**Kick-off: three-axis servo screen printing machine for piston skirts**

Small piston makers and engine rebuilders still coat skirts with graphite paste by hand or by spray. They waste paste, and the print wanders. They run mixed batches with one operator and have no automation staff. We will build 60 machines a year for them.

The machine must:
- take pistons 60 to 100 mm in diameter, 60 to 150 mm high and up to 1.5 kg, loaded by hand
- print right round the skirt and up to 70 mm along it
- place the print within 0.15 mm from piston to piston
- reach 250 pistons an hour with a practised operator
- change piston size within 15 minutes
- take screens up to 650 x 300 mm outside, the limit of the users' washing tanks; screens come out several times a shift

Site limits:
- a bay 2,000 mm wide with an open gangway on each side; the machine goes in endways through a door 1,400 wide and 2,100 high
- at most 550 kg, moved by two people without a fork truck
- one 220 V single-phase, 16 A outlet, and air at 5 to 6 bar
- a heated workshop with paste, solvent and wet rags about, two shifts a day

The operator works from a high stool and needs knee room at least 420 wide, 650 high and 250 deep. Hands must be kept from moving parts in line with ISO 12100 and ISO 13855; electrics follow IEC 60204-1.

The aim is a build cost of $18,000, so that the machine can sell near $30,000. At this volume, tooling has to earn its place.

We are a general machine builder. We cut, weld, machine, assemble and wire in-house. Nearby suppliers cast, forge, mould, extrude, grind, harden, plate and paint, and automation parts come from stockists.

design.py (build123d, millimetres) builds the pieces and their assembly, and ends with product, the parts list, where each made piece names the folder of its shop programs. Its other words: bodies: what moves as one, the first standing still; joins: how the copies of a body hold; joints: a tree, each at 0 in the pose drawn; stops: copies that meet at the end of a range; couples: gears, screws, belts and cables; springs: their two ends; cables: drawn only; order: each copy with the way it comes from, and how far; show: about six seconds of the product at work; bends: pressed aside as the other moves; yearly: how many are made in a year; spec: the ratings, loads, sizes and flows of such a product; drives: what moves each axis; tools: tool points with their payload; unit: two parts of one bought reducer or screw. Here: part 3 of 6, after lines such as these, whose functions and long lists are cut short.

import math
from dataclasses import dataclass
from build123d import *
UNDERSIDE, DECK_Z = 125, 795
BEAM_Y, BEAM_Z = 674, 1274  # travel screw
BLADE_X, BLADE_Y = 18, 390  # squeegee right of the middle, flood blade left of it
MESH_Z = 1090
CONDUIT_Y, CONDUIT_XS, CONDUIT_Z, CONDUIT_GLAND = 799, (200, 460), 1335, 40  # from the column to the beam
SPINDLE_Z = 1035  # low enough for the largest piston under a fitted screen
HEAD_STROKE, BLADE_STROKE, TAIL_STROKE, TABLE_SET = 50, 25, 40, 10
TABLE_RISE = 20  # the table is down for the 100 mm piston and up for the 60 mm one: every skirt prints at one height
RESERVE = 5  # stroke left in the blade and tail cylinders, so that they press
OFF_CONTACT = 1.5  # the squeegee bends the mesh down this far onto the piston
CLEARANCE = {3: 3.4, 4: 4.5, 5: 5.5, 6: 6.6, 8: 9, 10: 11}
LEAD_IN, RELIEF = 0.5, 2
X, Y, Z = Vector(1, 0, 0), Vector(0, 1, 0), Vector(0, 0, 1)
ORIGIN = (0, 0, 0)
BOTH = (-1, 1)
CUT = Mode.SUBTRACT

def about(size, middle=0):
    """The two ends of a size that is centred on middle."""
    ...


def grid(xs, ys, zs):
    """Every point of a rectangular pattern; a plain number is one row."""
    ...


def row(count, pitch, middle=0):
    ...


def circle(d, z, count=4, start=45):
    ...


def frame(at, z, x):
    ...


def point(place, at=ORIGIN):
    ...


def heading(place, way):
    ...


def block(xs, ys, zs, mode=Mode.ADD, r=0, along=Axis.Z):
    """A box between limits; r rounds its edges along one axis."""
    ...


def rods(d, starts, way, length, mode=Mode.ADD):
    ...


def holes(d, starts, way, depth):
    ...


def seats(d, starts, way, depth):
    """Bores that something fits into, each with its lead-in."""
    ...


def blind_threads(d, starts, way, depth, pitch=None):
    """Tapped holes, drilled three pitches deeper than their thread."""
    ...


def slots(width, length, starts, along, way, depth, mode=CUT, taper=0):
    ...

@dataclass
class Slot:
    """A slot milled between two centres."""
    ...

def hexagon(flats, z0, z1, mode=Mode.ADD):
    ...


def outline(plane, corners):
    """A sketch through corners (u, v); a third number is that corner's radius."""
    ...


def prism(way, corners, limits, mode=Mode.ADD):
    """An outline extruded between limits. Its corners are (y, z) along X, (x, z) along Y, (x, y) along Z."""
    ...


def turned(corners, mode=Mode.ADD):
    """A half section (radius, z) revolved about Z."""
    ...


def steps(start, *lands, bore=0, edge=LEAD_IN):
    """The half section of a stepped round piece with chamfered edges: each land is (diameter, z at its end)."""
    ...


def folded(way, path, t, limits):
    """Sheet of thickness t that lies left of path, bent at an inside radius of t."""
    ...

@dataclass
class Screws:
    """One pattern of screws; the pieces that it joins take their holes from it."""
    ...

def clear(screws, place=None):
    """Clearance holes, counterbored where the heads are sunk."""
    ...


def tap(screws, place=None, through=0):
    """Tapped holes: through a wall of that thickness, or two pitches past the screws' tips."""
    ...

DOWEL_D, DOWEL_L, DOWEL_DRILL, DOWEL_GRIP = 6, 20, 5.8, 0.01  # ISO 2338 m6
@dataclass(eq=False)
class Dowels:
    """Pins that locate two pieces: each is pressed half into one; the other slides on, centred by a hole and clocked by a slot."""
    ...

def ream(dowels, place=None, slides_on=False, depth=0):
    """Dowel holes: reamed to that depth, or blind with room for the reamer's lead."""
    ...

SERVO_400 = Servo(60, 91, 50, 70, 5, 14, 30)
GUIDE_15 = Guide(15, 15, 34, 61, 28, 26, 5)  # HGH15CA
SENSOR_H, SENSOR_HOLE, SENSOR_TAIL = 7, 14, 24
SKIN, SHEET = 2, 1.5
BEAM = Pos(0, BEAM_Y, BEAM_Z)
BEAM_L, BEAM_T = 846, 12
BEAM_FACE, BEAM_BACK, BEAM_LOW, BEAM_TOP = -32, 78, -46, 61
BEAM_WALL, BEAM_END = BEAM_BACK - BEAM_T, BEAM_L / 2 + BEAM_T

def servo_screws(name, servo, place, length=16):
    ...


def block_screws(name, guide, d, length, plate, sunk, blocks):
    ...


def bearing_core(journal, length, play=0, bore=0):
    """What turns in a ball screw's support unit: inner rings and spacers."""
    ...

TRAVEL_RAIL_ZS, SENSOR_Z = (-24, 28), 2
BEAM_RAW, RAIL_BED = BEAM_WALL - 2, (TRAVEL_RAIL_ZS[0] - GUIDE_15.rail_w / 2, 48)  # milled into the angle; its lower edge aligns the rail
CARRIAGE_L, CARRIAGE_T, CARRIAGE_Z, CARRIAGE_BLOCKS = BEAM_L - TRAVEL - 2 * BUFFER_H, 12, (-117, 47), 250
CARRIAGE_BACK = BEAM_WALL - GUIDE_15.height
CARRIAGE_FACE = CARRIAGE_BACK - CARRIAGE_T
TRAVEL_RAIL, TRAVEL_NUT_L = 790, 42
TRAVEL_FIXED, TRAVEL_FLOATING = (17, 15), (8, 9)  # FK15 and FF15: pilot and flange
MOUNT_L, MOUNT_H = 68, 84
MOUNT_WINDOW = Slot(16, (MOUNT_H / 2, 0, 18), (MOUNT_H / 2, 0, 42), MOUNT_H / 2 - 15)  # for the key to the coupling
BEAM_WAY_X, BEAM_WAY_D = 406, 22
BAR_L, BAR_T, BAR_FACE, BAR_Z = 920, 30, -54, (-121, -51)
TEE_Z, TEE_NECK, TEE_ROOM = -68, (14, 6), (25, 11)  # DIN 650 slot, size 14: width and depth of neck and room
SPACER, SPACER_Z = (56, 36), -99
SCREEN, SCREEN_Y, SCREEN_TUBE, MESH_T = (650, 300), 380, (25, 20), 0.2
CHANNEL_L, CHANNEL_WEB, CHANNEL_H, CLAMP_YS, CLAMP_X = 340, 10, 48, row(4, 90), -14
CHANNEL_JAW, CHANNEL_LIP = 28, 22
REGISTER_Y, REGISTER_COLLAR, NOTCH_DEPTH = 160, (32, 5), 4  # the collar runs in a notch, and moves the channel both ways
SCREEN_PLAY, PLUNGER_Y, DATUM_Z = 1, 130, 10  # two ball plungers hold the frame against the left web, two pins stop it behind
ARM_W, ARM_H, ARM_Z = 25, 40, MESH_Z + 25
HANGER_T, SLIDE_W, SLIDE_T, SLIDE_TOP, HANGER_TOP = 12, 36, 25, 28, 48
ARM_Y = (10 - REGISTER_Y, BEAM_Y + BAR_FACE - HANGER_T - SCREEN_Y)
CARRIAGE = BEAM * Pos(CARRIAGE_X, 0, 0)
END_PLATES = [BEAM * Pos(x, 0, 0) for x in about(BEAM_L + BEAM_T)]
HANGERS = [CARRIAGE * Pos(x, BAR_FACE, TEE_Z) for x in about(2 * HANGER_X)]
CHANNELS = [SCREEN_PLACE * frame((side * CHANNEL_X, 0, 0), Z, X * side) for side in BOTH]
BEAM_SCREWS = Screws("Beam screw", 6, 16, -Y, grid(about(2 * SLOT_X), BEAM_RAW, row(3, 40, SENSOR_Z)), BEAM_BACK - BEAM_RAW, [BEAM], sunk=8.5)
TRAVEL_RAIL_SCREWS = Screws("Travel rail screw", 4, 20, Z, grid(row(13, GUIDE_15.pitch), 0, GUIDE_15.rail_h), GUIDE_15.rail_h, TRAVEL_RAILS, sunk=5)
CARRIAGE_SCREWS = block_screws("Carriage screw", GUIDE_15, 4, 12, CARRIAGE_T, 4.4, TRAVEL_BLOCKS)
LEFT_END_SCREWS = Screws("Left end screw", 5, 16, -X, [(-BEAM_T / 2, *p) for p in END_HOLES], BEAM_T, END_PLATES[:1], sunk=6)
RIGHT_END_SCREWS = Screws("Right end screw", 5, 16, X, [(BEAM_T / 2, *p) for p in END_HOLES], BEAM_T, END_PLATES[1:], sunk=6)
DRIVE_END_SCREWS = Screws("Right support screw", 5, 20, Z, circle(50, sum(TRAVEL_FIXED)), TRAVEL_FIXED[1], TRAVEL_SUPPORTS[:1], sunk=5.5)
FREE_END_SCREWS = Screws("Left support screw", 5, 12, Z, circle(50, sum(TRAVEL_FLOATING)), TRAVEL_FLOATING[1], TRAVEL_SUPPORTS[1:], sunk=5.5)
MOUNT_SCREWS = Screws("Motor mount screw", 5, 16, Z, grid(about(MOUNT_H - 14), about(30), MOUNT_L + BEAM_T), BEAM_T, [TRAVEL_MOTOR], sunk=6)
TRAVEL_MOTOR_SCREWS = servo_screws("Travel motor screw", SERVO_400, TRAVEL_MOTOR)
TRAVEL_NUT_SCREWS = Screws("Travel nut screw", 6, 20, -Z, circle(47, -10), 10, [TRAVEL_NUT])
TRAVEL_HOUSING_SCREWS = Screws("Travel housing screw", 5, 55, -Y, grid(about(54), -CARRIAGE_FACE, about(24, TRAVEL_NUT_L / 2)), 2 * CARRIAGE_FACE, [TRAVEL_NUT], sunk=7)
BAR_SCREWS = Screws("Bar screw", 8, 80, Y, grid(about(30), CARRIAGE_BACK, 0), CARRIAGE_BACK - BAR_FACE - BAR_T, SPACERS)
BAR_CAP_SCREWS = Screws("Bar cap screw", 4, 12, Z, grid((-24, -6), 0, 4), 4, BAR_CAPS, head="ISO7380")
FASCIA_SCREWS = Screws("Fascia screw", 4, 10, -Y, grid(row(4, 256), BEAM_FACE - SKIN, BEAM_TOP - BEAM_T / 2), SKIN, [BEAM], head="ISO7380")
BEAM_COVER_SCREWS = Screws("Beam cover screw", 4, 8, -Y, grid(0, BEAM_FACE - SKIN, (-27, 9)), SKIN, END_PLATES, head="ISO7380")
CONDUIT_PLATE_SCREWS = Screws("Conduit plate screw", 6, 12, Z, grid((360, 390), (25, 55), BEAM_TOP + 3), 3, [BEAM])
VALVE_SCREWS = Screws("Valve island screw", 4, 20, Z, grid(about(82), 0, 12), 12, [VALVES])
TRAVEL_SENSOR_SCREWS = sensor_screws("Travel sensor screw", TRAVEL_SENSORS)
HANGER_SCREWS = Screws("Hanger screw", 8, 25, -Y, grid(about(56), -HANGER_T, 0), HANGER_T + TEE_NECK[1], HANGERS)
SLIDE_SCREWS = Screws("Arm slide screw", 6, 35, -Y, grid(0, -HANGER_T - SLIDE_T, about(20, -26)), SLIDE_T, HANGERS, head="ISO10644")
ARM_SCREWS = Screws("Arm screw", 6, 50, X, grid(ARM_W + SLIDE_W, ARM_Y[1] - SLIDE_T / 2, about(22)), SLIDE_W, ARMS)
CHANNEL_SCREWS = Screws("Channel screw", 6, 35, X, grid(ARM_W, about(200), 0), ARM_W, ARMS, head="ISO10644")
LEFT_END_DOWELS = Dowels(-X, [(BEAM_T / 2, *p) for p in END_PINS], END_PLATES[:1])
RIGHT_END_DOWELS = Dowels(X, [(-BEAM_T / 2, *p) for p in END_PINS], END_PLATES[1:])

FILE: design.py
def make_beam():
    under = BEAM_TOP - BEAM_T
    with BuildPart() as beam:
        prism(X, [(BEAM_RAW, BEAM_LOW), (BEAM_BACK, BEAM_LOW), (BEAM_BACK, BEAM_TOP), (BEAM_FACE, BEAM_TOP), (BEAM_FACE, under), (BEAM_RAW, under)], about(BEAM_L))
        block(about(BEAM_L), (BEAM_RAW, BEAM_WALL), RAIL_BED, CUT)
        for dowels in (LEFT_END_DOWELS, RIGHT_END_DOWELS):
            ream(dowels, BEAM, depth=13)
        clear(BEAM_SCREWS)
        for screws in (TRAVEL_RAIL_SCREWS, TRAVEL_SENSOR_SCREWS, CONDUIT_PLATE_SCREWS, VALVE_SCREWS, HEAD_BASE_SCREWS):
            tap(screws, BEAM, BEAM_T)
        for screws in (LEFT_END_SCREWS, RIGHT_END_SCREWS, FASCIA_SCREWS):
            tap(screws, BEAM)
        holes(BEAM_WAY_D, [(BEAM_WAY_X, BEAM_WALL, SENSOR_Z)], Y, BEAM_T)
    return beam.part


def end_plate(place, screws, dowels, support_screws):
    block(about(BEAM_T), (BEAM_FACE, BEAM_BACK), (BEAM_LOW, BEAM_TOP), r=3, along=Axis.X)
    seats(40, [screws.out * (-BEAM_T / 2)], screws.out, BEAM_T)
    holes(6, [(-BEAM_T / 2, CARRIAGE_BACK, SENSOR_Z)], X, BEAM_T)  # buffer
    clear(screws)
    ream(dowels, slides_on=True, depth=BEAM_T)
    tap(support_screws, place, BEAM_T)
    tap(BEAM_COVER_SCREWS)


def make_left_end_plate():
    with BuildPart() as plate:
        end_plate(END_PLATES[0], LEFT_END_SCREWS, LEFT_END_DOWELS, FREE_END_SCREWS)
    return plate.part


def make_right_end_plate():
    with BuildPart() as plate:
        end_plate(END_PLATES[1], RIGHT_END_SCREWS, RIGHT_END_DOWELS, DRIVE_END_SCREWS)
        clear(MOUNT_SCREWS, END_PLATES[1])
    return plate.part


def make_motor_mount():
    with BuildPart() as mount:
        block(about(MOUNT_H), about(SERVO_400.square), (0, MOUNT_L), r=6)
        seats(40, [(0, 0, MOUNT_L)], -Z, MOUNT_L)  # centres on the support's pilot
        seats(SERVO_400.pilot, [ORIGIN], Z, 4)
        MOUNT_WINDOW.cut(-X)
        tap(MOUNT_SCREWS)
        tap(TRAVEL_MOTOR_SCREWS)
    return mount.part


def make_beam_fascia():
    with BuildPart() as fascia:
        block(about(2 * BEAM_END), (BEAM_FACE - SKIN, BEAM_FACE), (20, BEAM_TOP))
        clear(FASCIA_SCREWS)
    return fascia.part


def make_beam_cover():
    face, low = BEAM_FACE - SKIN, BEAM_LOW - SKIN
    with BuildPart() as cover:
        folded(X, [(face, 19), (face, low), (CARRIAGE_FACE - 3, low)], SKIN, about(2 * BEAM_END))
        clear(BEAM_COVER_SCREWS, BEAM)
    return cover.part


def make_conduit_plate():
    x, y = CONDUIT_XS[1], CONDUIT_Y - BEAM_Y
    with BuildPart() as plate:
        prism(Z, [(345, 10, 5), (410, 10, 10), (x + 35, y - 35, 10), (x + 35, y + 35, 10), (x - 35, y + 35, 10), (345, 75, 10)], (BEAM_TOP, BEAM_TOP + 3))
        holes(CONDUIT_GLAND + 0.4, [(x, y, BEAM_TOP)], Z, 3)
        clear(CONDUIT_PLATE_SCREWS)
    return plate.part


def make_carriage():
    with BuildPart() as carriage:
        block(about(CARRIAGE_L), (CARRIAGE_FACE, CARRIAGE_BACK), CARRIAGE_Z, r=6, along=Axis.Y)
        clear(CARRIAGE_SCREWS, CARRIAGE)
        clear(BAR_SCREWS, CARRIAGE)
        tap(TRAVEL_HOUSING_SCREWS, CARRIAGE, CARRIAGE_T)
        holes(5, [(0, CARRIAGE_BACK, SENSOR_Z)], -Y, CARRIAGE_T)  # sensor flag
    return carriage.part


def make_travel_nut_housing():
    with BuildPart() as housing:
        block(about(72), about(2 * CARRIAGE_FACE), (0, TRAVEL_NUT_L), r=3)
        seats(36, [ORIGIN], Z, TRAVEL_NUT_L)
        tap(TRAVEL_NUT_SCREWS)
        clear(TRAVEL_HOUSING_SCREWS)
    return housing.part


def make_bar_spacer():
    with BuildPart() as spacer:
        block(about(SPACER[0]), (BAR_FACE + BAR_T, CARRIAGE_FACE), about(SPACER[1]), r=4, along=Axis.Y)
        clear(BAR_SCREWS)
    return spacer.part


def make_arm_bar():
    neck = BAR_FACE + TEE_NECK[1]
    with BuildPart() as bar:
        block(about(BAR_L), (BAR_FACE, BAR_FACE + BAR_T), BAR_Z, r=2, along=Axis.X)
        block(about(BAR_L), (BAR_FACE, neck), about(TEE_NECK[0], TEE_Z), CUT)
        block(about(BAR_L), (neck, neck + TEE_ROOM[1]), about(TEE_ROOM[0], TEE_Z), CUT)
        tap(BAR_SCREWS, CARRIAGE)
        tap(BAR_CAP_SCREWS, CARRIAGE)
    return bar.part


def make_bar_cap():
    with BuildPart() as cap:
        block(about(BAR_Z[1] - BAR_Z[0]), about(BAR_T), (0, 4), r=2)
        clear(BAR_CAP_SCREWS)
    return cap.part


def make_arm_hanger():
    with BuildPart() as hanger:
        block(about(76), (-HANGER_T, 0), (-46, HANGER_TOP), r=4, along=Axis.Y)
        block(about(SLIDE_W), (-HANGER_T - SLIDE_T, 0), (HANGER_TOP - HANGER_T, HANGER_TOP), r=2, along=Axis.Y)
        block(about(76), (0, 2), about(TEE_NECK[0] - 0.3))  # tongue in the bar's slot
        holes(CLEARANCE[6], [(0, -HANGER_T - SLIDE_T / 2, HANGER_TOP)], -Z, HANGER_T)
        clear(HANGER_SCREWS)
        tap(SLIDE_SCREWS, through=HANGER_T)
    return hanger.part


def make_arm_slide():
    with BuildPart() as slide:
        block(about(SLIDE_W), (-HANGER_T - SLIDE_T, -HANGER_T), (ARM_Z - ARM_H / 2 - BEAM_Z - TEE_Z, SLIDE_TOP), r=2, along=Axis.Y)
        slots(7, 37, [(0, -HANGER_T, -26)], Z, -Y, SLIDE_T)
        blind_threads(6, [(0, -HANGER_T - SLIDE_T / 2, SLIDE_TOP)], -Z, 23)
        clear(ARM_SCREWS, HANGERS[0])
    return slide.part


def make_screen_arm():
    with BuildPart() as arm:
        block((0, ARM_W), ARM_Y, about(ARM_H), r=3, along=Axis.X)
        slots(7, 19, CHANNEL_SCREWS.at, Y, -X, ARM_W)
        tap(ARM_SCREWS, through=ARM_W)
        blind_threads(6, [(ARM_W / 2, ARM_Y[0], 0)], Y, 24)
    return arm.part


def make_clamp_channel():
    """Both ends are alike, so that one piece serves left and right."""
    jaw = CHANNEL_H - CHANNEL_WEB
    with BuildPart() as channel:
        prism(Y, [(CHANNEL_WEB, -5), (CHANNEL_WEB, CHANNEL_H), (-CHANNEL_JAW, CHANNEL_H), (-CHANNEL_JAW, jaw), (0, jaw), (0, 0), (-CHANNEL_LIP, 0), (-CHANNEL_LIP, -5)], about(CHANNEL_L))
        for y in about(2 * REGISTER_Y + REGISTER_COLLAR[1]):
            block((CHANNEL_WEB - NOTCH_DEPTH, CHANNEL_WEB), about(REGISTER_COLLAR[1] + 0.1, y), (-5, CHANNEL_H), CUT)
        holes(8, grid(CLAMP_X, CLAMP_YS, CHANNEL_H), -Z, CHANNEL_WEB)
        holes(8, grid(0, about(2 * PLUNGER_Y), DATUM_Z), X, CHANNEL_WEB)
        seats(DOWEL_D, grid(0, about(SCREEN[1] + DOWEL_D), DATUM_Z), X, CHANNEL_WEB)
        tap(CHANNEL_SCREWS, CHANNELS[0], CHANNEL_WEB)
    return channel.part


def make_ball_plunger():
    """Its ball is pushed in 0.5 by the frame."""
    with BuildPart() as plunger:
        turned([(0, -CHANNEL_WEB), (4, -CHANNEL_WEB), (4, 0), (2, 0), (0.8, SCREEN_PLAY), (0, SCREEN_PLAY)])
        hexagon(4, -CHANNEL_WEB, 2 - CHANNEL_WEB, CUT)
    return plunger.part


def screen_tube(length):
    wide, high = SCREEN_TUBE
    prism(Z, [(wide - length / 2, -wide / 2), (length / 2 - wide, -wide / 2), (length / 2, wide / 2), (-length / 2, wide / 2)], about(high))
    block(about(length), about(wide - 2 * SKIN), about(high - 2 * SKIN), CUT)


def make_screen_long_side():
    with BuildPart() as side:
        screen_tube(SCREEN[0])
    return side.part


def make_screen_short_side():
    with BuildPart() as side:
        screen_tube(SCREEN[1])
    return side.part


def make_mesh():
    with BuildPart() as mesh:
        block(about(SCREEN[0]), about(SCREEN[1]), (0, MESH_T))
    return mesh.part


CLAMP_STUD, THRUST_PAD_H = 38, 8
CLAMP_TIP = [(0, 3), (3, 3), (3, 6.4), (2.6, 6.4), (2.6, THRUST_PAD_H)]  # DIN 6332 thrust point


def make_clamp_knob(across):
    with BuildPart() as knob:
        turned([*CLAMP_TIP, (3, THRUST_PAD_H + 0.5), (4, THRUST_PAD_H + 1), (4, CLAMP_STUD), (9, CLAMP_STUD), (9, CLAMP_STUD + 10), (across / 2, CLAMP_STUD + 13), (across / 2, CLAMP_STUD + 28, 4), (0, CLAMP_STUD + 28)])
        holes(across / 3, circle(1.15 * across, CLAMP_STUD, 6), Z, 30)
    return knob.part


def make_thrust_pad():
    """It spans the walls of the screen's tube."""
    with BuildPart() as pad:
        turned([(0, 0), (SCREEN_TUBE[0] / 2, 0), (SCREEN_TUBE[0] / 2, 3), (6, 5), (6, THRUST_PAD_H), *CLAMP_TIP[::-1]])
    return pad.part


def make_thumb_screw(length, *lands):
    with BuildPart() as screw:
        turned(steps(-length, (6, 0), *lands))
    return screw.part


def make_tee_nut():
    with BuildPart() as nut:
        block(about(22), about(22), (-8, 0))
        block(about(22), about(TEE_NECK[0] - 0.4), (0, 3))
        Hole(4)
    return nut.part


def make_sensor_flag():
    with BuildPart() as flag:
        hexagon(8, 0, GUIDE_15.height - SENSOR_H - 1)
        rods(5, [ORIGIN], -Z, 8)
    return flag.part


def make_flange_support(unit, screws):
    pilot, length = unit[0], sum(unit)
    with BuildPart() as support:
        turned(steps(0, (39.96, pilot), (63, length)))
        block(about(52), about(52), (0, length), Mode.INTERSECT)
        turned(bearing_core(15, length, 0.03), CUT)
        clear(screws)
    return support.part


def make_travel_screw():
    """From the motor's flange."""
    near, far = MOUNT_L + BEAM_T, MOUNT_L + BEAM_T + BEAM_L
    with BuildPart() as screw:
        turned(steps(SERVO_400.reach + 2, (12, near - TRAVEL_FIXED[0] - 12), (15, near + TRAVEL_FIXED[1]), (20, far - TRAVEL_FLOATING[1]), (15, far + TRAVEL_FLOATING[0])))
    return screw.part


VALVE_XS, VALVE_PORTS, VALVE_TOP = row(3, 20), (-20, -4), 38
TOP_SOCKETS, END_SOCKETS, VALVE_PLUG = grid(row(3, 20, 14), (-58, -42), 24), grid(53, row(3, 10, -50), 8), (65, 17, 14)  # M8 inputs, M23 plug


def make_valve_island():
    with BuildPart() as island:
        block(about(94), about(56), (0, 12), r=2)
        for x in VALVE_XS:
            block(about(18, x), (-32, 36), (12, VALVE_TOP - 8), r=2)
        rods(10, grid(VALVE_XS, VALVE_PORTS, VALVE_TOP - 8), Z, 8)
        block(about(94), (-66, -33), (0, 18), r=2)  # input module
        block(about(80), (-33, -28), (0, 12))
        rods(8, TOP_SOCKETS, -Z, 6)
        rods(8, END_SOCKETS, -X, 6)
        block((31, 47), (6, 28), (0, 26), r=2)
        rods(21, [VALVE_PLUG], -X, 19)
        clear(VALVE_SCREWS)
    return island.part


# ================================================================ print head: sizes, from the middle of the beam's top front edge
HEAD_Y, HEAD_Z = BEAM_Y + BEAM_FACE - SKIN - 1, BEAM_Z + BEAM_TOP
HEAD = Pos(0, HEAD_Y, HEAD_Z)
HEAD_W, UPRIGHT_T, UPRIGHT_Z, HEAD_FOOT_T = 130, 15, (-65, 155), 14
HEAD_RAIL, HEAD_RAIL_X, HEAD_RAIL_Z, HEAD_BLOCK_ZS = 200, 45, 50, (-12, 62)
HEAD_SLIDE_T, HEAD_SLIDE_Z, HEAD_ARM_W = 12, (-46, 103), 40
HEAD_SLIDE_BACK = -UPRIGHT_T - GUIDE_15.height
HEAD_SLIDE_FACE = HEAD_SLIDE_BACK - HEAD_SLIDE_T
RAM_Y, RAM_SQUARE, RAM_L, RAM_PLATE_T = -85, 64, 120, 15

# The blade unit, from the middle of the guide block's underside
BLADES_Z = 1235
BLADES = Pos(0, BLADE_Y, BLADES_Z)
GUIDE_BLOCK, GUIDE_BLOCK_H, UNIT_BACK_T, UNIT_H, STOP_PLATE_T = 76, 50, 12, 178, 25
GUIDE_ROD_Y, GUIDE_ROD_D, GUIDE_ROD_SEAT, BUSH_D, BUSH_L = 26, 10, 8, 14, 40
HOLDER_T, FORK_W, FORK_DEPTH, SHOULDER = 9, 9.1, 18, 16
CARRIER, CARRIER_TOP = (22.8, 68, 38), -24
NUT_D, NUT_H, ROD_PITCH, NOSE_D, NOSE_PITCH, NOSE_L = 33, 16, 1.25, 22, 1.5, 20  # ISO 6432: rods M10 x 1.25, noses M22 x 1.5
NOSE_WEB, NOSE_NUT_D, NOSE_NUT_H = 10, 30, 9  # a ring nut holds each cylinder, so that its ports can be aimed
FLOAT_NECK, FLOAT_ROOM = (16, 4), (22, 5)  # T-slot in which the rod's nut floats: width and depth of neck and room
PIVOT_SEAT = 6.02
BLADE_L, BLADE_H, JAW_H = 100, 40, 22
ROCK, PIVOT_DROP = 2, 30  # the holder rocks so many degrees, this far under the carrier's top
BLADE_TIP = MESH_Z + MESH_T + BLADE_STROKE - (BLADES_Z + CARRIER_TOP - PIVOT_DROP)  # from the pivot
HOLDER_TOP = (PIVOT_DROP - CARRIER[2] + FORK_DEPTH) * math.cos(math.radians(ROCK)) - CARRIER[1] / 2 * math.sin(math.radians(ROCK))
HEAD_ARM_TIP = BLADE_Y + GUIDE_BLOCK / 2 + UNIT_BACK_T - HEAD_Y

HEAD_RAILS = [HEAD * frame((x, -UPRIGHT_T, HEAD_RAIL_Z), -Y, Z) for x in about(2 * HEAD_RAIL_X)]
HEAD_BLOCKS = [rail * Pos(z - HEAD_RAIL_Z, 0) for rail in HEAD_RAILS for z in HEAD_BLOCK_ZS]
RAM = HEAD * frame((0, RAM_Y, UPRIGHT_Z[1] + RAM_PLATE_T), -Z, -X)
RAM_REACH = UPRIGHT_Z[1] + RAM_PLATE_T - HEAD_SLIDE_Z[1]
REGULATOR = HEAD * frame((HEAD_W / 2 + 20, 0, -45), -Y, X)
STATIONS = [BLADES * frame((side * BLADE_X, 0, 0), Z, X * side) for side in (1, -1)]  # squeegee, flood blade
CARRIERS = [station * Pos(0, 0, CARRIER_TOP) for station in STATIONS]
HOLDERS = [carrier * Pos(0, 0, -PIVOT_DROP) for carrier in CARRIERS]

GUIDE_RODS = [carrier * Pos(0, y, 0) for carrier in CARRIERS for y in about(2 * GUIDE_ROD_Y)]
BUSHES = [rod * Pos(0, 0, -CARRIER_TOP) for rod in GUIDE_RODS]
PRINT_STROKE = BLADE_STROKE + OFF_CONTACT + 0.5  # the edge is squeezed 0.5
DEPTH_NUTS = [station * Pos(0, 0, UNIT_H + STOP_PLATE_T + stroke) for station, stroke in zip(STATIONS, (PRINT_STROKE, BLADE_STROKE))]
HANDLE_AT = (-GUIDE_BLOCK / 2, -30, UNIT_H + STOP_PLATE_T / 2)
STOP_PLATE_POCKET = Slot(14, *grid(about(40), -50, HANDLE_AT[2]), 2)

HEAD_BASE_SCREWS = Screws("Head base screw", 8, 25, Z, grid(about(96), (58, 90), HEAD_FOOT_T), HEAD_FOOT_T, [HEAD])
UPRIGHT_SCREWS = Screws("Upright screw", 8, 20, -Y, grid(about(36), -UPRIGHT_T, (14, 56)), UPRIGHT_T, [HEAD], sunk=8.5)
HEAD_RAIL_SCREWS = Screws("Head rail screw", 4, 20, Z, grid(row(4, GUIDE_15.pitch), 0, GUIDE_15.rail_h), GUIDE_15.rail_h, HEAD_RAILS, sunk=5)
HEAD_SLIDE_SCREWS = block_screws("Head slide screw", GUIDE_15, 4, 12, HEAD_SLIDE_T, 4.4, HEAD_BLOCKS)
HEAD_ARM_SCREWS = Screws("Head arm screw", 6, 20, Y, grid(about(20), HEAD_SLIDE_BACK, (-20, 60)), HEAD_SLIDE_T, [HEAD], sunk=6.5)
RAM_PLATE_SCREWS = Screws("Cylinder plate screw", 6, 30, Z, grid(row(3, 28), -UPRIGHT_T / 2, UPRIGHT_Z[1] + RAM_PLATE_T), RAM_PLATE_T, [HEAD])
RAM_SCREWS = Screws("Head cylinder screw", 8, 20, Z, grid(about(46.5), about(46.5), RAM_PLATE_T), RAM_PLATE_T, [RAM], sunk=8.5)  # ISO 21287
REGULATOR_SCREWS = Screws("Regulator screw", 4, 40, X, grid(18, about(26), UPRIGHT_T / 2), 38, [REGULATOR], sunk=6)
GUIDE_BLOCK_SCREWS = Screws("Guide block screw", 5, 16, Y, grid(about(62), GUIDE_BLOCK / 2 + UNIT_BACK_T, (10, 40)), UNIT_BACK_T, [BLADES], sunk=6)
UNIT_SCREWS = Screws("Blade unit screw", 6, 20, -Y, grid(about(20), GUIDE_BLOCK / 2, (138, 168)), UNIT_BACK_T, [BLADES], sunk=6.5)
STOP_PLATE_SCREWS = Screws("Stop plate screw", 6, 40, Z, grid(about(56), (GUIDE_BLOCK + UNIT_BACK_T) / 2, UNIT_H + STOP_PLATE_T), STOP_PLATE_T, [BLADES])
BLADE_SCREWS = Screws("Blade screw", 4, 20, X, grid(HOLDER_T / 2 + 5, row(3, 36), BLADE_TIP + BLADE_H - JAW_H / 2), HOLDER_T + 5, HOLDERS[:1])


def make_head_base():
    with BuildPart() as base:
        prism(X, [(0, 0), (104, 0), (104, HEAD_FOOT_T), (42, HEAD_FOOT_T), (42, 70), (0, 70)], about(HEAD_W))
        clear(HEAD_BASE_SCREWS)
        tap(UPRIGHT_SCREWS)
    return base.part


def make_head_upright():
    with BuildPart() as upright:
        block(about(HEAD_W), (-UPRIGHT_T, 0), UPRIGHT_Z, r=3, along=Axis.Y)
        clear(UPRIGHT_SCREWS)
        tap(HEAD_RAIL_SCREWS, HEAD, UPRIGHT_T)
        tap(RAM_PLATE_SCREWS)
        tap(REGULATOR_SCREWS, HEAD)
    return upright.part


def make_cylinder_plate():
    top = UPRIGHT_Z[1] + RAM_PLATE_T
    with BuildPart() as plate:
        block(about(84), (RAM_Y - 38, 0), (UPRIGHT_Z[1], top), r=8)
        holes(22, [(0, RAM_Y, top)], -Z, RAM_PLATE_T)
        clear(RAM_PLATE_SCREWS)
        clear(RAM_SCREWS, HEAD)
    return plate.part


def make_head_slide():
    with BuildPart() as slide:
        block(about(HEAD_W), (HEAD_SLIDE_FACE, HEAD_SLIDE_BACK), HEAD_SLIDE_Z, r=10, along=Axis.Y)
        clear(HEAD_SLIDE_SCREWS, HEAD)
        clear(HEAD_ARM_SCREWS)
    return slide.part


def make_head_arm():
    top = HEAD_SLIDE_Z[1]
    with BuildPart() as arm:
        prism(X, [(HEAD_SLIDE_FACE, -35), (HEAD_SLIDE_FACE, top), (HEAD_ARM_TIP, top), (HEAD_ARM_TIP, 25), (-150, 25, 24), (-115, -35, 16)], about(HEAD_ARM_W))
        holes(40, [(-HEAD_ARM_W / 2, -135, 64)], X, HEAD_ARM_W)
        blind_threads(12, [(0, RAM_Y, top)], -Z, 24, ROD_PITCH)
        tap(HEAD_ARM_SCREWS)
        tap(UNIT_SCREWS, HEAD)
    return arm.part


def make_blade_unit_back():
    with BuildPart() as back:
        block(about(GUIDE_BLOCK), (GUIDE_BLOCK / 2, GUIDE_BLOCK / 2 + UNIT_BACK_T), (0, UNIT_H))
        clear(GUIDE_BLOCK_SCREWS)
        clear(UNIT_SCREWS)
        tap(STOP_PLATE_SCREWS)
    return back.part


def make_blade_guide():
    with BuildPart() as guide:
        block(about(GUIDE_BLOCK), about(GUIDE_BLOCK), (0, GUIDE_BLOCK_H), r=3)
        seats(NOSE_D + 0.2, grid(about(2 * BLADE_X), 0, GUIDE_BLOCK_H), -Z, NOSE_WEB)
        holes(NOSE_NUT_D + 1, grid(about(2 * BLADE_X), 0, 0), Z, GUIDE_BLOCK_H - NOSE_WEB)
        bushes = grid(about(2 * BLADE_X), about(2 * GUIDE_ROD_Y), 0)
        seats(BUSH_D, bushes, Z, GUIDE_BLOCK_H)
        tap(GUIDE_BLOCK_SCREWS)
    return guide.part


def make_stop_plate():
    with BuildPart() as plate:
        block(about(GUIDE_BLOCK), (-50, GUIDE_BLOCK / 2 + UNIT_BACK_T), (UNIT_H, UNIT_H + STOP_PLATE_T), r=2)
        holes(CLEARANCE[10], grid(about(2 * BLADE_X), 0, UNIT_H), Z, STOP_PLATE_T)
        holes(NOSE_D + 1, grid(about(2 * BLADE_X), 0, UNIT_H), Z, NOSE_L - 1)  # for the cylinders' upper noses
        STOP_PLATE_POCKET.cut(Y)
        clear(STOP_PLATE_SCREWS)
        blind_threads(8, [HANDLE_AT], X, 17)
    return plate.part


def make_blade_carrier():
    wide, long, high = CARRIER
    with BuildPart() as carrier:
        block(about(wide), about(long), (-high, 0), r=3)
        block(about(FORK_W), about(long), (-high, FORK_DEPTH - high), CUT)
        block(about(wide), about(FLOAT_NECK[0]), (-FLOAT_NECK[1], 0), CUT)
        block(about(wide), about(FLOAT_ROOM[0]), (-FLOAT_NECK[1] - FLOAT_ROOM[1], -FLOAT_NECK[1]), CUT)
        seats(GUIDE_ROD_SEAT, grid(0, about(2 * GUIDE_ROD_Y), 0), -Z, high - FORK_DEPTH)
        holes(PIVOT_SEAT, [(wide / 2, 0, -PIVOT_DROP)], -X, wide / 2)
        holes(5, [(0, 0, -PIVOT_DROP)], -X, wide / 2)
    return carrier.part


GUIDE_ROD_L, NUT_FOOT = 110, 0.4 - FLOAT_NECK[1] - FLOAT_ROOM[1]
GUIDE_ROD = steps(-18, (GUIDE_ROD_SEAT + 0.03, 0), (GUIDE_ROD_D - 0.06, GUIDE_ROD_L))
KNURLED_NUT = steps(NUT_FOOT, (FLOAT_ROOM[0] - 1, -FLOAT_NECK[1] - 0.1), (FLOAT_NECK[0] - 1, 0), (NUT_D, NUT_H), bore=10, edge=0)
DEPTH_NUT = steps(0, (NUT_D, NUT_H), bore=10, edge=1)
NOSE_NUT, NOSE_NUT_SLOT = steps(0, (NOSE_NUT_D, NOSE_NUT_H), bore=NOSE_D), Slot(5, *grid(about(NOSE_NUT_D + 2), 0, 0), 2)


def make_guide_rod():
    with BuildPart() as rod:
        turned(GUIDE_ROD)
    return rod.part


def make_knurled_nut():
    with BuildPart() as nut:
        turned(KNURLED_NUT)
    return nut.part


def make_depth_nut():
    with BuildPart() as nut:
        turned(DEPTH_NUT)
    return nut.part


def make_nose_nut():
    with BuildPart() as nut:
        turned(NOSE_NUT)
        NOSE_NUT_SLOT.cut(Z)  # for a tube key
    return nut.part


def make_squeegee_holder():
    face, seat = HOLDER_T / 2, BLADE_TIP + BLADE_H
    with BuildPart() as holder:
        prism(Y, [(face, HOLDER_TOP), (-face, HOLDER_TOP), (-face, seat + 8), (-face - 7, seat + 8), (-face - 7, seat - JAW_H), (-face, seat - JAW_H), (-face, seat), (face, seat)], about(BLADE_L))
        holes(PIVOT_SEAT, [(face, 0, 0)], -X, HOLDER_T)
        tap(BLADE_SCREWS, through=7)
    return holder.part


def make_clamp_strip():
    with BuildPart() as strip:
        block((HOLDER_T / 2, HOLDER_T / 2 + 5), about(BLADE_L), (BLADE_TIP + BLADE_H - JAW_H, BLADE_TIP + BLADE_H + 8), r=2, along=Axis.X)
        clear(BLADE_SCREWS)
    return strip.part


BLADE_LAND, FLOOD_ANGLE = 1.2, 60
FLOOD_BEVEL = (HOLDER_T - BLADE_LAND) / 2 / math.tan(math.radians(FLOOD_ANGLE / 2))


def blade(top, bevel, mode=Mode.ADD):
    face, land = HOLDER_T / 2, BLADE_LAND / 2
    prism(Y, [(face, top), (-face, top), (-face, BLADE_TIP + bevel), (-land, BLADE_TIP), (land, BLADE_TIP), (face, BLADE_TIP + bevel)], about(BLADE_L), mode)


def make_squeegee():
    with BuildPart() as squeegee:
        blade(BLADE_TIP + BLADE_H, 6)
        clear(BLADE_SCREWS)
    return squeegee.part


def make_flood_blade(bevelled=True):
    with BuildPart() as flood:
        block(about(HOLDER_T), about(BLADE_L), (BLADE_TIP, HOLDER_TOP), r=3, along=Axis.X)  # round corners spare the mesh
        holes(PIVOT_SEAT, [(HOLDER_T / 2, 0, 0)], -X, HOLDER_T)
        if bevelled:
            blade(HOLDER_TOP, FLOOD_BEVEL, Mode.INTERSECT)
    return flood.part


def air_room(bore, rod, front, stroke, rod_from, rod_to):
    """The room in a cylinder whose 10 mm piston can reach z = front."""
    holes(bore, [(0, 0, front)], -Z, stroke + 10)
    holes(rod + 0.06, [(0, 0, rod_from)], Z, rod_to - rod_from)


def compact_ports(square, length):
    return grid(square / 2 + 14, 0, (-14, 14 - length))


def make_compact_cylinder(square, length, bore, rod, stroke, screws, reserve=0):
    """Its rod leaves along +Z from z = 0; the push-in fittings stand on +X."""
    with BuildPart() as barrel:
        block(about(square), about(square), (-length, 0), r=square / 10)
        for x, y, _ in grid(about(square / 3), about(square), 0):
            block(about(4, x), about(6, y), (-length, 0), CUT)  # sensor grooves
        rods(11, compact_ports(square, length), -X, 14)
        air_room(bore, rod, reserve - 14, stroke + reserve, -14, 0)
        tap(screws)
    return barrel.part


def make_compact_rod(bore, rod, reach, thread, length):
    with BuildPart() as piston:
        turned(steps(-24, (bore - 0.1, -14), (rod, reach), (thread, reach + length)))
    return piston.part


REED_L, REED_H = 22, 4


def groove_switches(square, stroke, side):
    """The places of two reed switches in a compact cylinder's groove, at the two ends of the piston's way."""
    return [frame((square / 6, side * (square / 2 - 3), -19 - back), Y * side, Z) for back in (0, stroke)]


def make_reed_switch():
    with BuildPart() as switch:
        block(about(REED_L), about(4), (0, REED_H), r=1)
    return switch.part


HEAD_SWITCHES = [RAM * place for place in groove_switches(RAM_SQUARE, HEAD_STROKE, 1)]


BLADE_PORTS = grid(30, 0, (GUIDE_BLOCK_H + 14, UNIT_H - 16))
BLADE_PISTON_Z, BLADE_TUBE, BLADE_BODY, ROD_OUT, ROD_THREAD = 135, 28, 70, 50, 30  # ISO 6432: 70 and the stroke between the shoulders; a rod ends 50 from its shoulder
STOP_TUBE = 25  # above the piston: it lengthens the barrel and the lower rod
BLADE_SHOULDER = GUIDE_BLOCK_H + BLADE_BODY + STOP_TUBE + BLADE_STROKE + RESERVE
BLADE_ROD_Z = (GUIDE_BLOCK_H - ROD_OUT - STOP_TUBE, BLADE_SHOULDER + ROD_OUT + BLADE_STROKE + RESERVE)
BLADE_SWITCHES = [BLADES * Pos(x, 0, BLADE_PISTON_Z - 5 - drop) for x in about(-2 * BLADE_X) for drop in (0, BLADE_STROKE + 1)]


def make_blade_cylinder():
    with BuildPart() as barrel:
        turned(steps(GUIDE_BLOCK_H - NOSE_L, (NOSE_D, GUIDE_BLOCK_H), (33, GUIDE_BLOCK_H + 26), (BLADE_TUBE, BLADE_SHOULDER - 26), (33, BLADE_SHOULDER), (NOSE_D, BLADE_SHOULDER + NOSE_L)))
        rods(11, BLADE_PORTS, -X, 15)
        air_room(25, 10, BLADE_PISTON_Z, BLADE_STROKE + RESERVE, 0, BLADE_SHOULDER + NOSE_L)
    return barrel.part


def make_band_switch():
    with BuildPart() as switch:
        turned(steps(-3, (BLADE_TUBE + 1.6, 3), bore=BLADE_TUBE, edge=0))
        block(about(7), (BLADE_TUBE / 2 + 0.2, BLADE_TUBE / 2 + 6), about(REED_L), r=1)
    return switch.part


def make_blade_rod():
    with BuildPart() as rod:
        turned(steps(BLADE_ROD_Z[0], (10, BLADE_PISTON_Z - 10), (24.9, BLADE_PISTON_Z), (10, BLADE_ROD_Z[1])))
    return rod.part


def make_head_handle():
    with BuildPart() as handle:
        turned([(0, -14), (4, -14), (4, 0), (11, 0), (11, 12), (7, 84, 4), (0, 84)])
    return handle.part


REGULATOR_PORTS = grid(about(18), 29, UPRIGHT_T / 2)


def make_regulator():
    with BuildPart() as body:
        block((-20, 18), about(38), (0, UPRIGHT_T), r=2)
        turned(steps(UPRIGHT_T, (38, 44), (10, 56), edge=2))
        rods(10, REGULATOR_PORTS, -Y, 10)
        clear(REGULATOR_SCREWS)
    return body.part


def make_regulator_knob():
    with BuildPart() as knob:
        turned([(0, 56), (5, 56), (5, 44), (14, 44), (13, 62, 4), (0, 62)])
    return knob.part


# ================================================================ table: sizes, from the middle of its base on the deck
TABLE_Y = 485
TABLE = Pos(BLADE_X, TABLE_Y, DECK_Z)
TABLE_BASE, TABLE_POST_Y, TABLE_POST_D = (146, 260, 20), 80, 30
RISE_BLOCK, RISE_Z = (120, 230), (56, 110)
CROSS_SLIDE, CROSS_TOP = (RISE_BLOCK[0] + 2 * TABLE_SET, 210), 140
TOP_SLIDE, TABLE_TOP = (210, CROSS_SLIDE[1] + 2 * TABLE_SET), 180
DOVETAIL_W, DOVETAIL_H, DOVETAIL_ANGLE, DOVETAIL_PLAY = 100, 14, 60, 0.04
DOVETAIL_RUN = 1 / math.tan(math.radians(DOVETAIL_ANGLE))
GIB_W, GIB_T, GIB_ROOM, GIB_NOTCH, GIB_SCREW_L = 15, 3, 4, (3, 1), 60  # a brass strip takes up each dovetail's play
WHEEL_D, WHEEL_Z, JACK_FLANGE, JACK_NUT_L, JACK_NUT_D = 124, (24, 38), 8, 24, 24
JACK_TOP, JACK_LOW = RISE_Z[0] + JACK_NUT_L + TABLE_RISE, 9.9
STOP_T, STOP_RISE = 10, 36  # end plates: thickness, screws over the feed screw
FEED_THREAD, FEED_PITCH, FEED_JOURNAL, GRIP_BORE_L, WHEEL_BORE = 30, 1, 8, 18, 18
HANDLE_D, HANDLE_BOSS, HANDLE_BUSH = 24, (38, 66), (28, 30)  # a bush carries the long handle
LOCK_D, LOCK_REACH, LOCK_THREAD, LOCK_STUD = 8, 59, 18, 70

# The spindle, from its nose backward
NOSE_Y = 440
SPINDLE = frame((BLADE_X, NOSE_Y, SPINDLE_Z), Y, X)
AXIS_H = SPINDLE_Z - DECK_Z - TABLE_TOP
BEARING = (25, 47, 12)  # 7005, a pair ground to its preload
HOUSING_W, HOUSING_Z, CROWN = 80, (22.5, 125), 27  # the crown clears the screen by 3 with the table up and the beam down
BEARING_ZS, BEARING_END = (25, 25 + BEARING[2]), 25 + 2 * BEARING[2]
SEAL, BEARING_CAP_Z = (30, 42, 7), (12, 22)  # the cap stands off the housing, so that it always nips the outer rings
CHAMBER_D, REDUCER_PILOT, COUPLING, COUPLING_Z = 43, 40, (40, 50), 71
REDUCER_PLATE_Z, REDUCER_L = (HOUSING_Z[1], HOUSING_Z[1] + 14), 68
PISTON_D, PISTON_L, SKIRT_BORE, BOSS_D, BOSS_Z = 100, 80, 90, 36, 34
NEST_T, MANDREL_L, NEST_PILOT, NEST_FLOOR, NEST_SLOT_W = 15, 37, (20, 5.5), 17, 40
VEE_L, VEE_Z, VEE_FLOOR, VEE_GAP, VEE_OUT = 70, (18.5, 39), 25, 12, 2  # the piston pushes the sprung V-fork 2 in
VEE_APEX = NEST_T + BOSS_Z - BOSS_D / 2 / math.sin(math.radians(45))
SPRING_WIRE, SPRING_D, SPRING_COILS, SPRING_FREE, SPRING_L, SPRING_AT = 1, 8, 8, 28, 20, grid(0, about(26), 7)  # 30 N each
PAD_L, TAIL_W, TAIL_LEG, TAIL_FOOT_T, TAIL_FRAME = 20, 36, 12, 12, 128
TAIL_L, TAIL_REACH = 82, TAIL_LEG + TAIL_STROKE + 7
TAIL_FACE = TAIL_LEG - NEST_T - PISTON_L - PAD_L - TAIL_REACH
TAIL_SLOT = Slot(7, *grid(0, AXIS_H + TAIL_FOOT_T, (-82, 24)), TAIL_FOOT_T)  # for pistons 60 to 150 high

TABLE_POSTS = [TABLE * Pos(0, y, TABLE_BASE[2]) for y in about(2 * TABLE_POST_Y)]
CROSS_STOPS = [TABLE * frame((end * CROSS_SLIDE[0] / 2, -TABLE_POST_Y, RISE_Z[1] - 15), X * end, Z) for end in BOTH]
TOP_STOPS = [TABLE * frame((0, end * TOP_SLIDE[1] / 2, CROSS_TOP - 15), Y * end, Z) for end in BOTH]
FEEDS = [CROSS_STOPS[0], TOP_STOPS[0]]
FLANK = DOVETAIL_W / 2 - DOVETAIL_H / 2 * DOVETAIL_RUN
GIB_SLANT = math.sin(math.radians(DOVETAIL_ANGLE))
GIB_BACK, GIB_FLOOR = FLANK + GIB_T / GIB_SLANT, FLANK + (GIB_T - GIB_NOTCH[1]) / GIB_SLANT
# Each slide's gib side: X runs along the slide, Y up, Z out through its wall.
GIB_SIDES = [frame((0, 0, RISE_Z[1] + DOVETAIL_H / 2), -Y, X), frame((0, 0, CROSS_TOP + DOVETAIL_H / 2), X, Y)]
GIB_LENGTHS, GIB_ROWS = (CROSS_SLIDE[0] - 4, TOP_SLIDE[1] - 4), (row(2, 68), row(3, 68))
GIBS = [TABLE * side * Pos(0, 0, FLANK) * Rot(90 - DOVETAIL_ANGLE, 0, 0) * Pos(0, 1.5, GIB_T / 2) for side in GIB_SIDES]
GIB_SCREWS, GIB_NUTS = ([TABLE * side * Pos(x, 0, z) for side, xs in zip(GIB_SIDES, GIB_ROWS) for x in xs] for z in (GIB_FLOOR + GIB_SCREW_L, TOP_SLIDE[0] / 2))
LOCK_TIPS = [((TABLE_POST_D - 0.04) / 2, -TABLE_POST_Y, RISE_Z[0] + 14), point(GIB_SIDES[0], (48, 0, GIB_BACK)), point(GIB_SIDES[1], (-85, 0, GIB_BACK))]
LOCKS = [TABLE * frame(tip, out, lever) for tip, out, lever in zip(LOCK_TIPS, (X, -Y, X), (-Y, -Z, Y + Z * 0.5))]
WHEEL = TABLE * Pos(0, 0, WHEEL_Z[0])
KNOB_SET_Z = 8
SET_SCREWS = [WHEEL * frame((21, 0, 4), X, Z), *(feed * frame((12, 0, STOP_T + KNOB_SET_Z), X, Z) for feed in FEEDS)]
REDUCER = SPINDLE * frame((0, 0, REDUCER_PLATE_Z[1]), -Z, -X)
SPINDLE_MOTOR = REDUCER * Pos(0, 0, -REDUCER_L)
NEST = SPINDLE * Rot(180, 0, 0)
TAIL = SPINDLE * Pos(0, 0, TAIL_FACE - TAIL_LEG) * Rot(0, 0, 180)
PAD = SPINDLE * Pos(0, 0, -NEST_T - PISTON_L - PAD_L)
TAIL_SWITCHES = [TAIL * place for place in groove_switches(TAIL_W, TAIL_STROKE, -1)]
HOME_Z, HOME_LAND, HOME_FACE, BARREL_L = 64, 22, 17.5, 35  # flag and sensor lie in the housing, and serve every nest
SPINDLE_SENSOR = SPINDLE * frame((-HOME_FACE, 0, HOME_Z), -X, Y)

TABLE_SCREWS = Screws("Table screw", 8, 25, Z, grid(about(TABLE_BASE[0] - 28), about(TABLE_BASE[1] - 30), TABLE_BASE[2]), TABLE_BASE[2] + SHEET, [TABLE], sunk=9)
TABLE_POST_SCREWS = Screws("Table post screw", 8, 20, -Z, [(0, 0, -TABLE_BASE[2])], TABLE_BASE[2] - 4, TABLE_POSTS, sunk=9)
JACK_LOW_SCREWS = Screws("Jack retaining screw", 6, 12, -Z, [(0, 0, JACK_LOW - 2)], 2, [TABLE])
JACK_TOP_SCREWS = Screws("Jack stop screw", 6, 12, Z, [(0, 0, JACK_TOP + 2)], 2, [TABLE])
JACK_NUT_SCREWS = Screws("Jack nut screw", 4, 12, -Z, circle(35, RISE_Z[0] - JACK_FLANGE, 2, 0), JACK_FLANGE, [TABLE], sunk=4.5)
CROSS_STOP_SCREWS = Screws("Cross stop screw", 5, 20, Z, grid(STOP_RISE, about(32), STOP_T), STOP_T, CROSS_STOPS)
TOP_STOP_SCREWS = Screws("Top stop screw", 5, 20, Z, CROSS_STOP_SCREWS.at, STOP_T, TOP_STOPS)
HOUSING_SCREWS = Screws("Housing screw", 6, 50, -Y, grid(about(64), -CROWN, (46, 96)), AXIS_H + CROWN, [SPINDLE], sunk=50)
BEARING_CAP_SCREWS = Screws("Bearing cap screw", 5, 20, -Z, grid(about(64), about(36), BEARING_CAP_Z[0]), HOUSING_Z[0] - BEARING_CAP_Z[0], [SPINDLE])
REDUCER_PLATE_SCREWS = Screws("Reducer plate screw", 5, 25, Z, grid(about(70), (-18, 28), REDUCER_PLATE_Z[1]), 14, [SPINDLE])
REDUCER_SCREWS = Screws("Reducer screw", 5, 16, Z, circle(52, 14), 14, [REDUCER], sunk=6)
SPINDLE_MOTOR_SCREWS = servo_screws("Spindle motor screw", SERVO_400, SPINDLE_MOTOR)
NEST_SCREWS = Screws("Nest screw", 5, 20, Z, grid(about(42), 0, NEST_FLOOR), NEST_FLOOR, [NEST], sunk=6)
HOME_FLAG_SCREWS = Screws("Home flag screw", 5, 8, -X, [(-HOME_LAND / 2, 0, HOME_Z)], 0, [SPINDLE])
TAIL_FOOT_SCREWS = Screws("Tailstock screw", 6, 25, -Y, grid(0, AXIS_H + 1, (-62, -46)), TAIL_FOOT_T - 1, [SPINDLE], head="ISO10644")  # a key reaches them through the nest's slot
TAIL_SCREWS = Screws("Tail cylinder screw", 5, 20, Z, grid(about(22), about(22), TAIL_LEG), TAIL_LEG, [TAIL])
HOUSING_DOWELS = Dowels(-Y, grid(about(64), AXIS_H, 76), [SPINDLE])
NEST_DOWELS = Dowels(Z, [(15, 15, 0)], [NEST], pilots=(ORIGIN,))


def dovetail(way, z, length, mode=Mode.ADD):
    """The tongue on a face at z; cut, it is the groove, a little wider and 1 deeper."""
    high, play = (DOVETAIL_H + 1, DOVETAIL_PLAY) if mode == CUT else (DOVETAIL_H, 0)
    root = DOVETAIL_W / 2 - DOVETAIL_H * DOVETAIL_RUN + play
    prism(way, [(-root, z), (root, z), (root + high * DOVETAIL_RUN, z + high), (-root - high * DOVETAIL_RUN, z + high)], about(length), mode)


def lock_hole(k, out):
    tip = Vector(LOCK_TIPS[k])
    holes(LOCK_D, [tip - out * 4], out, 4 + LOCK_THREAD)
    holes(CLEARANCE[LOCK_D], [tip + out * LOCK_THREAD], out, LOCK_REACH)


def gib_way(k, length):
    """Slide k's groove is wider on one side, where the gib's screws come through the wall."""
    side, low, high = GIB_SIDES[k], -DOVETAIL_H / 2, DOVETAIL_H / 2 + 1
    out, along = heading(side, Z), heading(side, X)
    corners = [(low, 0), (high, 0), *((y, FLANK + GIB_ROOM + y * DOVETAIL_RUN) for y in (high, low))]
    extrude(outline(Plane(point(side), x_dir=Z, z_dir=along), corners), length / 2, both=True, mode=CUT)
    for x in GIB_ROWS[k]:
        holes(6, [point(side, (x, 0, FLANK))], out, LOCK_THREAD)
        holes(CLEARANCE[6], [point(side, (x, 0, FLANK + LOCK_THREAD))], out, LOCK_REACH)


def gib_notches(k):
    return [Slot(GIB_NOTCH[0], *grid(x, about(GIB_W + 2), GIB_T / 2), GIB_NOTCH[1]) for x in GIB_ROWS[k]]


def make_gib(k):
    with BuildPart() as gib:
        Box(GIB_LENGTHS[k], GIB_W, GIB_T)
        for notch in gib_notches(k):
            notch.cut(-Z)
    return gib.part


def make_gib_screw():
    with BuildPart() as screw:
        turned([(0, -GIB_SCREW_L), (3, 3 - GIB_SCREW_L), (3, 0), (0, 0)])
        hexagon(3, -3, 0, CUT)
    return screw.part


def feed_hole(feed):
    local = TABLE.inverse() * feed
    blind_threads(10, [point(local, (0, 0, -TABLE_SET))], heading(local, -Z), FEED_THREAD + 2, FEED_PITCH)


def make_table_base():
    wide, long, high = TABLE_BASE
    with BuildPart() as base:
        block(about(wide), about(long), (0, high), r=10)
        seats(20, grid(0, about(2 * TABLE_POST_Y), high), -Z, 5)
        seats(12, [(0, 0, high)], -Z, high)
        holes(24, [ORIGIN], Z, JACK_LOW + 0.1)
        clear(TABLE_SCREWS)
        clear(TABLE_POST_SCREWS, TABLE)
    return base.part


TABLE_POST = steps(-4, (19.97, 0), (TABLE_POST_D - 0.04, RISE_Z[1] - 2 - TABLE_BASE[2]))
JACK_SCREW = steps(JACK_LOW, (11.95, TABLE_BASE[2]), (26, WHEEL_Z[0]), (WHEEL_BORE - 0.03, WHEEL_Z[1] - 4), (13, WHEEL_Z[1]), (16, JACK_TOP))
JACK_NUT = steps(WHEEL_Z[1], (JACK_NUT_D, RISE_Z[0] - JACK_FLANGE), (46, RISE_Z[0]), (JACK_NUT_D - 0.03, RISE_Z[0] + JACK_NUT_L), bore=16)
JACK_WHEEL = steps(0, (42, 8), (WHEEL_D, WHEEL_Z[1] - WHEEL_Z[0]), bore=WHEEL_BORE)
FEED_SCREW = steps(-FEED_THREAD, (10, -RELIEF), (8.4, 0.1), (15, 4), (FEED_JOURNAL - 0.04, STOP_T + 16))
FEED_KNOB = steps(0, (24, 14), (34, 28), edge=1)
FEED_HANDLE = steps(0, (HANDLE_D - 0.08, 250), edge=2)


def make_table_post():
    with BuildPart() as post:
        turned(TABLE_POST)
        tap(TABLE_POST_SCREWS)
    return post.part


def make_jack_screw():
    with BuildPart() as screw:
        turned(JACK_SCREW)
        tap(JACK_LOW_SCREWS)
        tap(JACK_TOP_SCREWS)
    return screw.part


def make_jack_nut():
    with BuildPart() as nut:
        turned(JACK_NUT)
        clear(JACK_NUT_SCREWS)
    return nut.part


def make_jack_wheel():
    with BuildPart() as wheel:
        turned(JACK_WHEEL)
        holes(4, [(0, 0, 4)], X, 21)
    return wheel.part


def make_rise_block():
    with BuildPart() as rise:
        block(about(RISE_BLOCK[0]), about(RISE_BLOCK[1]), RISE_Z, r=6)
        dovetail(X, RISE_Z[1], RISE_BLOCK[0])
        seats(TABLE_POST_D, grid(0, about(2 * TABLE_POST_Y), RISE_Z[0]), Z, RISE_Z[1])
        seats(JACK_NUT_D, [(0, 0, RISE_Z[0])], Z, RISE_Z[1])
        tap(JACK_NUT_SCREWS)
        feed_hole(FEEDS[0])
        lock_hole(0, X)
    return rise.part


def make_cross_slide():
    with BuildPart() as slide:
        block(about(CROSS_SLIDE[0]), about(CROSS_SLIDE[1]), (RISE_Z[1], CROSS_TOP), r=3)
        dovetail(X, RISE_Z[1], CROSS_SLIDE[0], CUT)
        dovetail(Y, CROSS_TOP, CROSS_SLIDE[1])
        tap(CROSS_STOP_SCREWS, TABLE)
        feed_hole(FEEDS[1])
        lock_hole(1, -Y)
        gib_way(0, CROSS_SLIDE[0])
    return slide.part


def make_top_slide():
    with BuildPart() as slide:
        block(about(TOP_SLIDE[0]), about(TOP_SLIDE[1]), (CROSS_TOP, TABLE_TOP), r=6)
        dovetail(Y, CROSS_TOP, TOP_SLIDE[1], CUT)
        block(about(TAIL_W + 0.1), about(TOP_SLIDE[1]), (TABLE_TOP - TAIL_FOOT_T, TABLE_TOP), CUT)  # lines up the tailstock
        tap(TOP_STOP_SCREWS, TABLE)
        ream(HOUSING_DOWELS, TABLE)
        tap(HOUSING_SCREWS, TABLE, TABLE_TOP - CROSS_TOP - DOVETAIL_H)
        tap(TAIL_FOOT_SCREWS, TABLE, TABLE_TOP - CROSS_TOP - DOVETAIL_H)
        lock_hole(2, X)
        gib_way(1, TOP_SLIDE[1])
    return slide.part


def slide_stop(below):
    block((-below, STOP_RISE + 6), about(48), (0, STOP_T), r=4)
    holes(16, [ORIGIN], Z, 4)
    holes(FEED_JOURNAL, [ORIGIN], Z, STOP_T)
    clear(CROSS_STOP_SCREWS)


def make_slide_stop():
    with BuildPart() as plate:
        slide_stop(13)
    return plate.part


def make_handle_bearing():
    wide, long = HANDLE_BOSS
    with BuildPart() as bearing:
        slide_stop(wide / 2)
        block(about(wide), about(wide), (STOP_T, long), r=4)
        holes(HANDLE_D + 1, [(0, 0, long)], -Z, long - STOP_T)
        seats(HANDLE_BUSH[0], [(0, 0, long)], -Z, HANDLE_BUSH[1])
        holes(6, [(0, 0, STOP_T + KNOB_SET_Z)], X, wide)  # for the set screw
    return bearing.part


def make_feed_screw():
    with BuildPart() as screw:
        turned(FEED_SCREW)
    return screw.part


def feed_grip(section):
    turned(section)
    seats(FEED_JOURNAL, [ORIGIN], Z, GRIP_BORE_L)
    holes(4, [(0, 0, KNOB_SET_Z - 0.1)], X, 12)


def make_feed_knob():
    with BuildPart() as knob:
        feed_grip(FEED_KNOB)
    return knob.part


def make_feed_handle():
    with BuildPart() as handle:
        feed_grip(FEED_HANDLE)
    return handle.part


def make_set_screw(d, length):
    with BuildPart() as screw:
        turned(steps(-length, (d, 0)))
        hexagon(d / 2, -2.5, 0, CUT)
    return screw.part


def make_lock_lever():
    with BuildPart() as lever:
        turned([(0, 0), (LOCK_D / 2, LOCK_D / 2 * DOVETAIL_RUN), (LOCK_D / 2, LOCK_STUD), (8, LOCK_STUD), (9, LOCK_STUD + 26, 3), (0, LOCK_STUD + 26)])
        prism(Y, [(0, LOCK_STUD + 10), (76, LOCK_STUD + 36, 3), (74, LOCK_STUD + 45, 3), (0, LOCK_STUD + 25)], about(11))
    return lever.part


# ================================================================ spindle and tailstock
def make_spindle_housing():
    """One block carries bearings and reducer on one axis."""
    front, back = HOUSING_Z
    with BuildPart() as housing:
        block(about(HOUSING_W), (-CROWN, AXIS_H), HOUSING_Z)
        seats(REDUCER_PILOT, [(0, 0, back)], -Z, back - front)
        holes(CHAMBER_D, [(0, 0, front)], Z, back - front - 3.5)
        seats(BEARING[1], [(0, 0, front)], Z, BEARING_END - front)
        holes(8, [(0, 0, HOME_Z)], -X, HOUSING_W)  # home sensor
        holes(10, [(0, 0.34 * COUPLING[0], COUPLING_Z + 0.81 * COUPLING[1])], -X, HOUSING_W)  # for the key to the coupling
        clear(HOUSING_SCREWS)
        tap(BEARING_CAP_SCREWS)
        tap(REDUCER_PLATE_SCREWS)
        ream(HOUSING_DOWELS, slides_on=True)
    return housing.part


LOCK_NUT_END = BEARING_END + 9
JOURNAL, JOURNAL_Z = BEARING[0] + 0.01, (BEARING_ZS[0], BEARING_END - 3)  # k5
